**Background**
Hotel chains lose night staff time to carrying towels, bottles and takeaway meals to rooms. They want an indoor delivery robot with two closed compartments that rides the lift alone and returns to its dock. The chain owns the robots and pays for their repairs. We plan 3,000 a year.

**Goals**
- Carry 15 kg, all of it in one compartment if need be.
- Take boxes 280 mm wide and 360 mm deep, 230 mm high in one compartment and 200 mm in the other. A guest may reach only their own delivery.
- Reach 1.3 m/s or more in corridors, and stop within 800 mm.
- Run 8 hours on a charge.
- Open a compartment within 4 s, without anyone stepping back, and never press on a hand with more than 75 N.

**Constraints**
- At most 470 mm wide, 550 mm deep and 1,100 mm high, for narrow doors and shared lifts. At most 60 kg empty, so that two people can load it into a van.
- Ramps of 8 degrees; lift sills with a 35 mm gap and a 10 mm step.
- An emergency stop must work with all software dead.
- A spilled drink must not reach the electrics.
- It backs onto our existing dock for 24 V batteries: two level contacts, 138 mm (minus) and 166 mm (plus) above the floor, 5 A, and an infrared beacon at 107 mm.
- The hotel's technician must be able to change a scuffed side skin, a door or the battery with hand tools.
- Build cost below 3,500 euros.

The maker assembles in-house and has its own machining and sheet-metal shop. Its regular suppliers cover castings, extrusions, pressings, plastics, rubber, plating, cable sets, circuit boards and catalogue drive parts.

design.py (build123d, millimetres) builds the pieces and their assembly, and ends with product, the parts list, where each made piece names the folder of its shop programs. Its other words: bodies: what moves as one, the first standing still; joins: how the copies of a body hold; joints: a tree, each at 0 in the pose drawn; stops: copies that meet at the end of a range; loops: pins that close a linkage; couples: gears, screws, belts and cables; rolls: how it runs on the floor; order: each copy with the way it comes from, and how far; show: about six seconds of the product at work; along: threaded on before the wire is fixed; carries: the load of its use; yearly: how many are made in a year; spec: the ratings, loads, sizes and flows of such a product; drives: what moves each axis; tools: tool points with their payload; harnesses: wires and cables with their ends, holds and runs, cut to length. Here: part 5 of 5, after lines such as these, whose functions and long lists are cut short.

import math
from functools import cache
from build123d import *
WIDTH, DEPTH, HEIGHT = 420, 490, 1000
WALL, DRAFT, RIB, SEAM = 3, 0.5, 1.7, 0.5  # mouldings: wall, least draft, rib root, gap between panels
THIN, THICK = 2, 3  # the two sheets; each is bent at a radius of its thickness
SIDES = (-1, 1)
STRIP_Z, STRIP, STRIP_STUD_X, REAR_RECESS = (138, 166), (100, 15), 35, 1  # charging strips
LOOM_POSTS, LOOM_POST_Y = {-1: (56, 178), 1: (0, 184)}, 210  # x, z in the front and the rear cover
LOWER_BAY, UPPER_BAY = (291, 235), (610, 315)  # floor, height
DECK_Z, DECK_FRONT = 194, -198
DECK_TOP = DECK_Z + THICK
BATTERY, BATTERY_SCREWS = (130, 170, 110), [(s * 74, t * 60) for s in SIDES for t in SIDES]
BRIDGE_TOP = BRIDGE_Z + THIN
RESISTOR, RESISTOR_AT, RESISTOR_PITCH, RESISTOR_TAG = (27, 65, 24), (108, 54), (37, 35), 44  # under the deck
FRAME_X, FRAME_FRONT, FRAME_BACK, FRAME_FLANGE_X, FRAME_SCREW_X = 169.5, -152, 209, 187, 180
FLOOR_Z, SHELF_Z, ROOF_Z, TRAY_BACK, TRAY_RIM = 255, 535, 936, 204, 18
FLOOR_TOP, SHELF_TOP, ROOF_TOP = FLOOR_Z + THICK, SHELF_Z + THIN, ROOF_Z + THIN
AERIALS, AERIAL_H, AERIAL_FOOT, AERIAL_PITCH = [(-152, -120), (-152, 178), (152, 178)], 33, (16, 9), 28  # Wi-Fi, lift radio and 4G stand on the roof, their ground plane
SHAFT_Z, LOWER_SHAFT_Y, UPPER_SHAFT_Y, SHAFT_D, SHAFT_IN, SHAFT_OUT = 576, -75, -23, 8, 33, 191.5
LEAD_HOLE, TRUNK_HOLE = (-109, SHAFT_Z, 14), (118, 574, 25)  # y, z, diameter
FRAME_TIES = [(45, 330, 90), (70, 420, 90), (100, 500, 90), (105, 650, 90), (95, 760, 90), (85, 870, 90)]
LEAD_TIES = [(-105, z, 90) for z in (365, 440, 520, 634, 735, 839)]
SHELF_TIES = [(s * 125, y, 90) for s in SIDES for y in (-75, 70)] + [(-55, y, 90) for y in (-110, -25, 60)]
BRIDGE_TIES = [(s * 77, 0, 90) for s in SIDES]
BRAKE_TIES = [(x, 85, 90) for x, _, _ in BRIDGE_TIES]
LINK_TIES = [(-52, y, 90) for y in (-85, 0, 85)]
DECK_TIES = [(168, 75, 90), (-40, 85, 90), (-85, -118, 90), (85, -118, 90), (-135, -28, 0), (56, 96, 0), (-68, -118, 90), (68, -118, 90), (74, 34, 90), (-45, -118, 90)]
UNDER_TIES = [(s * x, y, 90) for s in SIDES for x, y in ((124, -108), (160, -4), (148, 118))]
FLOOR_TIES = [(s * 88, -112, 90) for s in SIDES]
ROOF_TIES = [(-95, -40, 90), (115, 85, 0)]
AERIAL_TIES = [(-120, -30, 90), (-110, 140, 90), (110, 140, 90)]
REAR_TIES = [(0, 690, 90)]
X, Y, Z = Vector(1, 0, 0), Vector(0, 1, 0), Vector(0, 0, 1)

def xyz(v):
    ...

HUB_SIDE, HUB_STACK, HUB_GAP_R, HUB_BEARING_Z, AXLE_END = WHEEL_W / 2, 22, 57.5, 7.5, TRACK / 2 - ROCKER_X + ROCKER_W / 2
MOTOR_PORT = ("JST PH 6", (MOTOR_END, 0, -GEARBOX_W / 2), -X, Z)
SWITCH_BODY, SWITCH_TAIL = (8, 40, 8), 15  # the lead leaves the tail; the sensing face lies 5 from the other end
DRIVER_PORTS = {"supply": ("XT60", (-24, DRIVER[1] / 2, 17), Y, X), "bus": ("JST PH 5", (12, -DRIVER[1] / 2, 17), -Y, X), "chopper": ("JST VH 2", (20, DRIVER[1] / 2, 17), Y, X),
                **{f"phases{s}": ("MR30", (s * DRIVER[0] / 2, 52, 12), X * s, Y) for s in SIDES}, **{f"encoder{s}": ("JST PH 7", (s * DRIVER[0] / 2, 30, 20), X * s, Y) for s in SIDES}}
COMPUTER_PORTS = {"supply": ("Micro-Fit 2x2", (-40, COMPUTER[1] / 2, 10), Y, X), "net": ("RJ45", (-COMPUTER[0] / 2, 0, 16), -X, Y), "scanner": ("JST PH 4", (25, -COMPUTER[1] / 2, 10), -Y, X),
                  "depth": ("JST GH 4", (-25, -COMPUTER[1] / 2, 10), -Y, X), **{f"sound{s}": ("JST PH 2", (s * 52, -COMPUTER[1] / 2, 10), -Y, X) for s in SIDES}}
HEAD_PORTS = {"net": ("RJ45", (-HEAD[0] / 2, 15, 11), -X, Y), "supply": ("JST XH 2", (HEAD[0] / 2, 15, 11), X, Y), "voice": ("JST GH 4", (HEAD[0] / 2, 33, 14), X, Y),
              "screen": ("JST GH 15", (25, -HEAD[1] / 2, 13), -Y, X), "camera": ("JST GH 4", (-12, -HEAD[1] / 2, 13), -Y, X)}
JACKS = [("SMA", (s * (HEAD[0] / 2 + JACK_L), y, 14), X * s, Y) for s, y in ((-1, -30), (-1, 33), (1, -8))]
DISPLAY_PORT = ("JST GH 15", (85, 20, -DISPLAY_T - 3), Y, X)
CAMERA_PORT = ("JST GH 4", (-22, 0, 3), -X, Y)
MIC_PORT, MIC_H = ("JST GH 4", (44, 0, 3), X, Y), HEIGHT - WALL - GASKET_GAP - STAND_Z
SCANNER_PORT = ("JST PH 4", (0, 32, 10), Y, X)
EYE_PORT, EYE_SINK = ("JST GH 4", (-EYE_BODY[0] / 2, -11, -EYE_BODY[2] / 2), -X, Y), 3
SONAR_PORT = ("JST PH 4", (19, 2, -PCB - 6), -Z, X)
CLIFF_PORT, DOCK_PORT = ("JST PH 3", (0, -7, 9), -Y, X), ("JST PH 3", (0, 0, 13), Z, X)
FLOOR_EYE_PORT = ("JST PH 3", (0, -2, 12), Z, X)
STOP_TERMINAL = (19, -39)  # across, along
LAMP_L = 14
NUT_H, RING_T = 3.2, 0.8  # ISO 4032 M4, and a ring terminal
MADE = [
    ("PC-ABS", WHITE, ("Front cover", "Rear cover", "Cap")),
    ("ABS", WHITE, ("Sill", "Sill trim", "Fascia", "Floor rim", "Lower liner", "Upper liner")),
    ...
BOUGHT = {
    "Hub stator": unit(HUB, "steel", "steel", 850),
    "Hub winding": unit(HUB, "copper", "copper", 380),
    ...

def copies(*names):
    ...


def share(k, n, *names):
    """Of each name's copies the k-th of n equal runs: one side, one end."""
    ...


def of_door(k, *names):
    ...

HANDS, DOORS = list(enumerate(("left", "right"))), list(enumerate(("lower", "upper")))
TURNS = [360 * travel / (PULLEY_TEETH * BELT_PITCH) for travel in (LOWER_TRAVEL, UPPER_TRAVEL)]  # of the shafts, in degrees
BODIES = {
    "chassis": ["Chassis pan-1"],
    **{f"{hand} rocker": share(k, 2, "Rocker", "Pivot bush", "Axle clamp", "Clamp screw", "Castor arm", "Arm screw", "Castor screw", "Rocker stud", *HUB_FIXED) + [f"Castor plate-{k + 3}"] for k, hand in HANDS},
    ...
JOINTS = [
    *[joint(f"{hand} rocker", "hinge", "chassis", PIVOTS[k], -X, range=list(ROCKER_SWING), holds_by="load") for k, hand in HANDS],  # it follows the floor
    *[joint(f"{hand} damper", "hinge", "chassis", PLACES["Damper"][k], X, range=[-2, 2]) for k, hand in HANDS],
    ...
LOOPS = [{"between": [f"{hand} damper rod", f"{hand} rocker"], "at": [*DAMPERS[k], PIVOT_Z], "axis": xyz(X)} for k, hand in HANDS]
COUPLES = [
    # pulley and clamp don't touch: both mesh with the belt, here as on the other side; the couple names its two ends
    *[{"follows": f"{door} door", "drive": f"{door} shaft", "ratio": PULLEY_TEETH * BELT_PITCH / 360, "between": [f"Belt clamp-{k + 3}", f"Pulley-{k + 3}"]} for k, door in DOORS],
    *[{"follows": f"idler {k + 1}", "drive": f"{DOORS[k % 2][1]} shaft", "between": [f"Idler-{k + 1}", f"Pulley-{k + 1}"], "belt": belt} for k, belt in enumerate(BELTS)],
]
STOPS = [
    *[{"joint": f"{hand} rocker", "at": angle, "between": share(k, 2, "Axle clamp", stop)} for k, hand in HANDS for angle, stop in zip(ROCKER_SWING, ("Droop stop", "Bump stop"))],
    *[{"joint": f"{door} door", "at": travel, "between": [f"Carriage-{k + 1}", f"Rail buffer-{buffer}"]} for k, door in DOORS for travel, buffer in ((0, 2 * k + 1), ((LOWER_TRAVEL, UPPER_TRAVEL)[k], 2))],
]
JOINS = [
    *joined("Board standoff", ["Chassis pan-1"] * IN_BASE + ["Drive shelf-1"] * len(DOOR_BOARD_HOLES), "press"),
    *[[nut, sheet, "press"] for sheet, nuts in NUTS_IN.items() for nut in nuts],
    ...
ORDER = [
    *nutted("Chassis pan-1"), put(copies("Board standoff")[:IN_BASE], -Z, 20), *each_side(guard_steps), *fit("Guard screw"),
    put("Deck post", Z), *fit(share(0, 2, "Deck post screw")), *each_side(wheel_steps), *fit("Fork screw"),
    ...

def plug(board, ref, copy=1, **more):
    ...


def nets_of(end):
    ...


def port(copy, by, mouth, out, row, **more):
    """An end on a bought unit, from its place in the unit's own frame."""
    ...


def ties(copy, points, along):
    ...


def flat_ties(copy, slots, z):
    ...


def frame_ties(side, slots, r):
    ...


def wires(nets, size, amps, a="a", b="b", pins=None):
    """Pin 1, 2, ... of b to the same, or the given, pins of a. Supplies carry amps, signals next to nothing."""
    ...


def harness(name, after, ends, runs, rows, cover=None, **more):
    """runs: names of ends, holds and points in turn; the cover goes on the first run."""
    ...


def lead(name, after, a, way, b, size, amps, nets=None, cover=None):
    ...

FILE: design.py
def motor_lead(k, hand):
    s, tag = SIDES[k], hand.upper()
    tie, = flat_ties("Battery bridge-1", BRIDGE_TIES[k:k + 1], BRIDGE_TOP + 3.7)
    signals = ["+5V", "GND", *(f"{tag}_{name}" for name in ("HU", "HV", "HW", "A", "B"))]
    nets = [f"{tag}_M{n}" for n in (1, 2, 3)] + signals + ["BRAKE", "GND"]
    ends = {"a": port(f"Hub stator-{k + 1}", "lead", (0, 0, -AXLE_END), -Z, Y, pitch=0.5), "brake": plug("Power", ("J5", "J9")[k], after="Board screw-1"),
            **{name: port("Wheel driver-1", *DRIVER_PORTS[f"{name}{s}"]) for name in ("phases", "encoder")}}
    runs = [["a", (s * 83, -10, 82), (s * 77, -38, 88), (s * 77, -60, 118), (s * 77, -38, 151), tie], [tie, (s * 78, 35, 158), (s * 68, 51, 163), "phases"], [tie, (s * 72, 22, 163), (s * 60, 30, 171), "encoder"],
            [tie, (s * 70, 35, 153), *flat_ties("Battery bridge-1", BRAKE_TIES[k:k + 1], BRIDGE_TOP + 1.4), (s * 72, 112, 142), (s * 52, 121, 130), (s * 20, 124, 138), (s * 6, 155, 146), "brake"]]
    rows = wires(nets, "AWG18 silicone", 6.5, b="phases", pins=(1, 2, 3)) + wires(nets, "AWG28 silicone", 0.05, b="encoder", pins=range(4, 11)) + wires(nets, "AWG24 silicone", 0.25, b="brake", pins=(11, 12))
    return harness(f"{hand.title()} motor lead", "Wheel driver-1", ends, runs, rows, "braid")


def switch_leads(k, hand):
    s, board = SIDES[k], plug("Door", f"J{4 + k}")
    *along, last = frame_ties(s, LEAD_TIES[3 * k:3 * k + 3][::-s], 1.8)
    far, near = (port(copy, "lead", (0, -SWITCH_TAIL, SWITCH_BODY[2] / 2), -Y, X) for copy in share(k, 2, "End switch")[::-s])
    to_board = ([(-118, 110, 548), (-85, 146, 578)], [(112, 100, 545), (58, 122, 574)])[k]
    runs = [[last, (s * 176, -108, SHAFT_Z + s * 16), (s * 170.5, LEAD_HOLE[0], SHAFT_Z), (s * 146, -110, 572), (s * 128, -100, 548), *flat_ties("Drive shelf-1", SHELF_TIES[2 * k:2 * k + 2], SHELF_TOP + 1.8), *to_board, "a"],
            ["far", *along, last], ["near", (s * 176, -113, SHAFT_Z + s * 92), last]]
    rows = wires(nets_of(board), "AWG24", 0.02, b="far", pins=(1, 2, 3)) + wires(nets_of(board), "AWG24", 0.02, b="near", pins=(4, 5, 6))
    return harness(f"{hand.title()} end switches", "Shelf screw-1", {"a": board, "far": far, "near": near}, runs, rows)


def cliff_lead(k, hand):
    """Tied to the cabin floor on the bench, and plugged in once the cabin stands."""
    s, board = SIDES[k], plug("Motion", f"J{4 + k}", after="@cabin frame")
    tie = flat_ties("Deck-1", DECK_TIES[6 + k:7 + k], DECK_TOP + 1.4)[0] | {"after": "@cabin frame"}
    way = [(s * 74, -154, 165), (s * 70, -144, 196), tie, (s * 78, -84, 220), (s * 84, -88, 246), *flat_ties("Cabin floor-1", FLOOR_TIES[k:k + 1], FLOOR_Z - 1.4), (s * 92, -145, 251.5), (s * 112, -165, 254), (s * 128, -166, 263)]
    return lead(f"{hand.title()} cliff sensor", "Floor screw-1", board, way, port(f"Cliff sensor-{k + 1}", *CLIFF_PORT), "AWG26", 0.07)


def floor_leads(k, hand):
    s, board = SIDES[k], plug("Motion", f"J{6 + k}")
    front, rear = (port(copy, *FLOOR_EYE_PORT) for copy in share(k, 2, "Floor sensor"))
    runs = [["a", (s * 86, -178, 133), (s * 125, -186, 133), (s * 165, -202, 131), "front"],
            ["a", (s * 85, -170, 138), (s * 112, -145, 168), *flat_ties("Deck-1", UNDER_TIES[3 * k:3 * k + 3], DECK_Z - 1.4), (s * 152, 158, 174), (s * 168, 196, 135), "rear"]]
    rows = wires(nets_of(board), "AWG26", 0.03, b="front", pins=(1, 2, 3)) + wires(nets_of(board), "AWG26", 0.03, b="rear", pins=(4, 5, 6))
    return harness(f"{hand.title()} floor sensors", "@deck", {"a": board, "front": front, "rear": rear}, runs, rows)


def aerial_lead(k, radio, before, behind):
    ends = {"a": port("Display computer-1", *JACKS[k], keyed="label"), "b": port(f"Aerial-{k + 1}", "lead", (0, AERIAL_FOOT[0] / 2, AERIAL_FOOT[1] / 2), Y, X)}
    return harness(f"{radio} aerial", "Aerial screw-1", ends, [["a", *before, *flat_ties("Roof-1", AERIAL_TIES[k:k + 1], ROOF_TOP + 1.1), *behind, "b"]], [],
                   cables=[{"kind": "coax RG178", "d": 1.8, "from": "a", "to": "b", "amps": 0.2}])


def side_leads(k, hand):
    s, name = SIDES[k], hand.title()
    return [
        motor_lead(k, hand),
        switch_leads(k, hand),
        cliff_lead(k, hand),
        floor_leads(k, hand),
        lead(f"{name} loudspeaker", "@deck", port("Navigation computer-1", *COMPUTER_PORTS[f"sound{s}"]), [*flat_ties("Deck-1", DECK_TIES[2 + k:3 + k], DECK_TOP + 1.2), (s * 98, -150, 194), (s * 130, -155, 180), (s * 176, -155, 170)],
             port(f"Loudspeaker-{k + 1}", "solder", (0, 17.5, -9), Y, X, pitch=7), "AWG26", 0.8, f"SOUND_{name[0]}1 SOUND_{name[0]}2", "twisted"),
    ]


def cover_holds(end):
    """A tie on the cover's post, which takes the pull of the loop, and tape on its wall at the left and the right."""
    cover, (x, z) = "Front cover-1" if end < 0 else "Rear cover-1", LOOM_POSTS[end]
    return ties(cover, [(x, end * (LOOM_POST_Y + 4), z - 7.5)], Y) + [{"by": "tape", "on": cover, "at": [s * 54, end * (DEPTH / 2 - WALL - 2.2), 180], "along": xyz(X)} for s in SIDES]


def front_loom():
    """Wired into the cover on the bench. Its one plug is made, on a loop of 400, while the cover stands clear of the chassis."""
    board, (main, left, _) = plug("Motion", "J3", after="@front cover"), cover_holds(-1)
    ends = {"a": board, "sonar": port("Ultrasonic sensor-1", *SONAR_PORT), **{f"{hand}_light": plug("Light", "J1", k + 1) for k, hand in HANDS},
            **{f"{hand}_stop": port("Stop button contacts-1", "ferrule", (SIDES[k] * STOP_TERMINAL[0], 0, STOP_TERMINAL[1]), X * SIDES[k], Y, pitch=10) for k, hand in HANDS}}
    runs = [["a", (48, -184, 143), (54, -164, 138), (32, -152, 128), (0, -158, 125), (-48, -166, 127), (-72, -196, 124), (-50, -226, 117), (0, -228, 113), (38, -229, 119), (54, -234, 145), (56, -231, 165), main],
            [main, (62, -194, 171), (86, -180, 170), (112, -182, 167), "right_light"],
            [main, (52, -200, 176), (44, -208, 188), (44, -210, 202), (30, -207, 203), "sonar"],
            [main, (56, -192, 168), (56, -174, 160), (46, -166, 153), "right_stop"],
            [main, (50, -198, 174), (30, -204, 181), (0, -222, 183), (-30, -236, 182), left],
            [left, (-76, -230, 178), (-82, -200, 173), (-108, -183, 168), "left_light"],
            [left, (-72, -230, 174), (-72, -190, 160), (-52, -167, 153), "left_stop"]]
    branches = (("left_stop", "AWG22", 0.6, (1, 3)), ("right_stop", "AWG22", 0.6, (2, 4)), ("left_light", "AWG24", 0.05, (5, 6)), ("right_light", "AWG24", 0.05, (7, 8)), ("sonar", "AWG26", 0.02, (11, 12, 10, 9)))
    return harness("Front cover loom", "Stop button contacts-1", ends, runs, [row for b, size, amps, pins in branches for row in wires(nets_of(board), size, amps, b=b, pins=pins)], "braid")


def rear_loom():
    """As the front one, on a loop of 340; its rings go under the terminal nuts on the bench."""
    board, (main, left, right) = plug("Power", "J4", after="@rear cover"), cover_holds(1)
    ends = {"a": board, "switch": port("Main switch-1", "spade 4.8", (0, 0, -15), -Z, Y, pitch=7), **{f"{hand}_light": plug("Light", "J1", k + 3) for k, hand in HANDS},
            **{pole: port(f"Strip stud-{k}", "ring M4", (0, 0, THIN + WALL - REAR_RECESS + NUT_H), out, Z) for pole, k, out in (("plus", 3, X), ("minus", 2, -X))}}
    runs = [["a", (-25, 196, 151), (-60, 186, 150), (-100, 172, 148), (-124, 146, 156), (-96, 124, 170), (-66, 156, 177), (-28, 176, 177), (-3, 194, 177), main],
            [main, (-2, 232, 172), "plus"],
            [main, (2, 232, 166), (2, 236, 144), "minus"],
            [main, (10, 232, 178), (30, 239, 180), right, (76, 230, 178), (82, 200, 173), (108, 183, 168), "right_light"],
            [main, (-10, 232, 178), (-30, 239, 180), left, (-76, 230, 178), (-82, 200, 173), (-108, 183, 168), "left_light"],
            [left, (-76, 232, 170), (-84, 206, 150), (-84, 184, 138), (-74, 186, 128), "switch"]]
    branches = (("plus", "AWG18", 5, (1,)), ("minus", "AWG18", 5, (2,)), ("switch", "AWG20", 2.5, (4, 3, 9)), ("left_light", "AWG24", 0.05, (5, 6)), ("right_light", "AWG24", 0.05, (7, 8)))
    return harness("Rear cover loom", "Strip nut-1", ends, runs, [row for b, size, amps, pins in branches for row in wires(nets_of(board), size, amps, b=b, pins=pins)], "braid")


def brake_lead():
    driver, (tie, beside) = port("Wheel driver-1", *DRIVER_PORTS["chopper"], after="@deck"), flat_ties("Deck-1", DECK_TIES[5::3], DECK_Z - 2)
    ends = {"a": driver, **{name: port("Brake resistor-1", "solder", (0, s * RESISTOR_TAG, RESISTOR[2] / 2), Y * s, X) for name, s in zip(("rear", "front"), SIDES)}}
    runs = [["a", (22, 100, 172), (34, 100, 188), tie], [tie, (82, 104, 189), (100, 117, 183), "rear"], [tie, (72, 84, 191), beside, (78, 4, 189), (97, -8, 183), "front"]]
    return harness("Brake resistor", "Resistor screw-1", ends, runs, [row for pin, b in ((1, "rear"), (2, "front")) for row in wires(["DRIVE_24V", "CHOPPER"], "AWG18 silicone", 6, b=b, pins=(pin,))])


HARNESSES = [
    lead("Battery lead", "Hatch screw-1", plug("Power", "J1"), [(74, 138, 162), (92, 116, 165), (98, 88, 138)], port("Battery-1", "lead", (BATTERY[0] / 2, 74, 95), X, Y), "AWG12 silicone", 27),
    lead("Driver supply", "Board screw-1", plug("Power", "J2"), [(-24, 134, 157), (-24, 110, 168)], port("Wheel driver-1", *DRIVER_PORTS["supply"]), "AWG12 silicone", 25),
    lead("Driver bus", "Board screw-1", plug("Motion", "J2"), [(12, -132, 150), (12, -105, 168)], port("Wheel driver-1", *DRIVER_PORTS["bus"], keyed="label"), "AWG24", 0.1, cover="twisted"),
    lead("Board link", "Board screw-1", plug("Power", "J3"), [(-56, 134, 146), (-53, 112, 157), *flat_ties("Battery bridge-1", LINK_TIES[::-1], BRIDGE_TOP + 2.8), (-52, -112, 157), (-52, -134, 146)], plug("Motion", "J1"), "AWG24", 0.9),
    lead("Dock sensor", "Board screw-1", plug("Power", "J6"), [(0, 208, 135)], port("Dock sensor-1", *DOCK_PORT), "AWG26", 0.01),
    *[item for k, hand in HANDS for item in side_leads(k, hand)],
    front_loom(),
    rear_loom(),
    brake_lead(),
    lead("Computer supply", "@deck", plug("Power", "J7"), [(-39, 148, 180), (-40, 122, 204), *flat_ties("Deck-1", DECK_TIES[1:2], DECK_TOP + 2)], port("Navigation computer-1", *COMPUTER_PORTS["supply"]), "AWG22", 1.5, cover="twisted"),
    lead("Scanner", "@deck", port("Navigation computer-1", *COMPUTER_PORTS["scanner"]), [(32, -92, 206), (48, -106, 204), (34, -120, 204), (8, -114, 206)], port("Laser scanner-1", *SCANNER_PORT), "AWG26", 0.2, "+12V GND SCAN_TX SCAN_RX"),
    lead("Depth camera", "@deck", port("Navigation computer-1", *COMPUTER_PORTS["depth"]), [(-34, -98, 204), *flat_ties("Deck-1", DECK_TIES[9:], DECK_TOP + 1.3), (-43, -170, 201), (-42, -196, 206), (-31, -207, 211)],
         port("Depth camera-1", *EYE_PORT), "AWG28", 0.3, "+5V DEPTH_N DEPTH_P GND", "twisted"),
    aerial_lead(0, "Wi-Fi", [(-100, 36, 948), (-118, 10, 941)], [(-118, -95, 941), (-126, -117, 942)]),
    aerial_lead(1, "Lift", [(-98, 108, 948)], [(-116, 170, 941)]),
    aerial_lead(2, "4G", [(98, 68, 952), (108, 100, 950)], [(116, 170, 941)]),
    lead("Trunk", "Shelf screw-1", plug("Power", "J8"),
         [(82, 174, 175), (115, 135, 207), (155, 102, 205), *flat_ties("Deck-1", DECK_TIES[:1], DECK_TOP + 3), (172, 46, 205), (179, 32, 230), (179.5, 38, 280), *frame_ties(1, FRAME_TIES[:3], 3),
          (188.5, 112, 550), (170.5, 117, 571), (115, 132, 584), (75, 144, 589)], plug("Door", "J1"), "AWG20", 1.3, cover="braid"),
    harness("Network", "Roof screw-1", {"a": port("Navigation computer-1", *COMPUTER_PORTS["net"], after="Damper nut-1"), "b": port("Display computer-1", *HEAD_PORTS["net"])},
            [["a", *flat_ties("Deck-1", DECK_TIES[4:5], DECK_TOP + 2), (-168, -16, 203), (-179, 10, 216), (-179, 28, 240), (-178.5, 39, 280), *frame_ties(-1, FRAME_TIES[:3], 2), (-176.5, 99, 574), *frame_ties(-1, FRAME_TIES[3:], 2), (-182.5, 85, 925), (-162, 85, 954), "b"]], [],
            cables=[{"kind": "Cat6 slim patch cable", "d": 3.8, "from": "a", "to": "b", "amps": 0.05}]),
    lead("Lower door lead", "Shelf screw-1", plug("Door", "J2"), [(-48, 118, 570), (-54, 90, 546), *flat_ties("Drive shelf-1", SHELF_TIES[:3:-1], SHELF_TOP + 1.9), (-50, -142, 558), (-35, -182, 574), (-14, -198, 576)],
         port("Gearmotor-1", *MOTOR_PORT), "AWG26", 0.64, cover="braid"),
    lead("Upper door lead", "Shelf screw-1", plug("Door", "J3"), [(0, 120, 573)], port("Gearmotor-2", *MOTOR_PORT, keyed="label"), "AWG26", 0.64),
    lead("Lower lamp", "Rear frame screw-1", plug("Door", "J6"), [(10, 203, 572), (5, 222, 552), (0, 228, 505)], port("Compartment lamp-1", "lead", (0, 0, -LAMP_L), -Z, X), "AWG24", 0.04),
    lead("Upper lamp", "Rear frame screw-1", plug("Door", "J7"), [(25, 198, 585), (8, 216, 645), *ties("Rear frame-1", [(x, FRAME_BACK + THIN + 1.4, z) for x, z, _ in REAR_TIES], Z), (0, 220, 800), (0, 228, 868)],
         port("Compartment lamp-2", "lead", (0, 0, -LAMP_L), -Z, X), "AWG24", 0.04),
    lead("Display computer supply", "Roof screw-1", plug("Door", "J8"), [(78, 168, 578), (135, 135, 578), (170.5, 120, 579), (182.5, 112, 605), *frame_ties(1, FRAME_TIES[3:], 1.6), (176.5, 85, 930), (162, 85, 947), *flat_ties("Roof-1", ROOF_TIES[1:], ROOF_TOP + 1.6)],
         port("Display computer-1", *HEAD_PORTS["supply"]), "AWG22", 1, cover="twisted"),
    lead("Display", "Stand screw-1", port("Display computer-1", *HEAD_PORTS["screen"]), [(30, 4, 951), (55, -2, 952), (80, 6, 964), (86, -10, 979)], port("Display-1", *DISPLAY_PORT), "AWG28", 0.15,
         "+12V +12V GND GND D0_N D0_P D1_N D1_P D2_N D2_P CLK_N CLK_P GND TOUCH_N TOUCH_P", "twisted"),
    lead("Camera", "Stand screw-1", port("Display computer-1", *HEAD_PORTS["camera"]), [(-28, 0, 950), (-80, -6, 943), *flat_ties("Roof-1", ROOF_TIES[:1], ROOF_TOP + 1.3), (-93, -90, 948), (-70, -128, 979)],
         port("Code camera-1", *CAMERA_PORT), "AWG28", 0.1, "+5V CAMERA_N CAMERA_P GND", "twisted"),
    lead("Microphones", "Stand screw-1", port("Display computer-1", *HEAD_PORTS["voice"]), [(74, 102, 956), (82, 96, 972), (70, 90, 987)], port("Microphone array-1", *MIC_PORT), "AWG28", 0.1, "+5V VOICE_N VOICE_P GND", "twisted"),
]

product = {
    "name": "Hotel delivery robot",
    "yearly": 3000,
    "pieces": {name: {"folder": name.lower().replace(" ", "_"), "material": material, "finish": finish} for material, finish, names in MADE for name in names} | BOUGHT,
    "bodies": BODIES,
    "joins": JOINS,
    "joints": JOINTS,
    "loops": LOOPS,
    "couples": COUPLES,
    "stops": STOPS,
    "rolls": {"along": [0, -1, 0], "wheels": [[f"{hand} wheel", f"Tyre-{k + 1}"] for k, hand in HANDS] + [[f"castor wheel {k}", copy] for k, copy in enumerate(copies("Castor wheel"), 1)]},
    "drives": [{"joint": f"{hand} wheel", "by": share(k, 2, "Hub stator", "Hub rotor"), "rated": 6, "peak": 15, "speed": 903, "brake": True} for k, hand in HANDS]  # the controller holds the robot to 1.3 m/s
    + [{"joint": f"{door} shaft", "by": of_door(k, "Gearmotor", "Gearmotor shaft"), "rated": 0.41, "peak": 0.41, "speed": 570, "brake": True}
       for k, door in DOORS],  # the bridge limits the torque, to 43 N at the door; the brake is the self-locking worm
    "tools": [{"on": f"{name} liner-1", "at": [0, 15, bay[0]], "payload_kg": 7.5} for name, bay in (("Lower", LOWER_BAY), ("Upper", UPPER_BAY))],
    "carries": [{"on": [f"{name} liner-1"], "newtons": 75} for name in ("Lower", "Upper")],
    "order": ORDER,
    "harnesses": HARNESSES,
    "show": [{"light": True, "seconds": 0.3}, {"move": {"roll": 450} | {f"swivel {k}": 180 * (-1) ** k for k in (1, 2, 3, 4)}, "seconds": 1.4},
             {"move": {"upper shaft": TURNS[1]}, "seconds": 1.2}, {"move": {"upper shaft": 0}, "seconds": 1}, {"move": {"lower shaft": TURNS[0]}, "seconds": 1.1}, {"move": {"lower shaft": 0}, "seconds": 0.9},
             {"move": {"roll": 0} | {f"swivel {k}": 0 for k in (1, 2, 3, 4)}, "seconds": 1.2}],
    "spec": {"size": [WIDTH, DEPTH, HEIGHT], "grams": 53000, "volts": 24, "run_hours": 8,
             "loads": [{"on": f"{name} liner-1", "newtons": 150, "way": [0, 0, -1]} for name in ("Lower", "Upper")]},  # the whole payload in one compartment
}
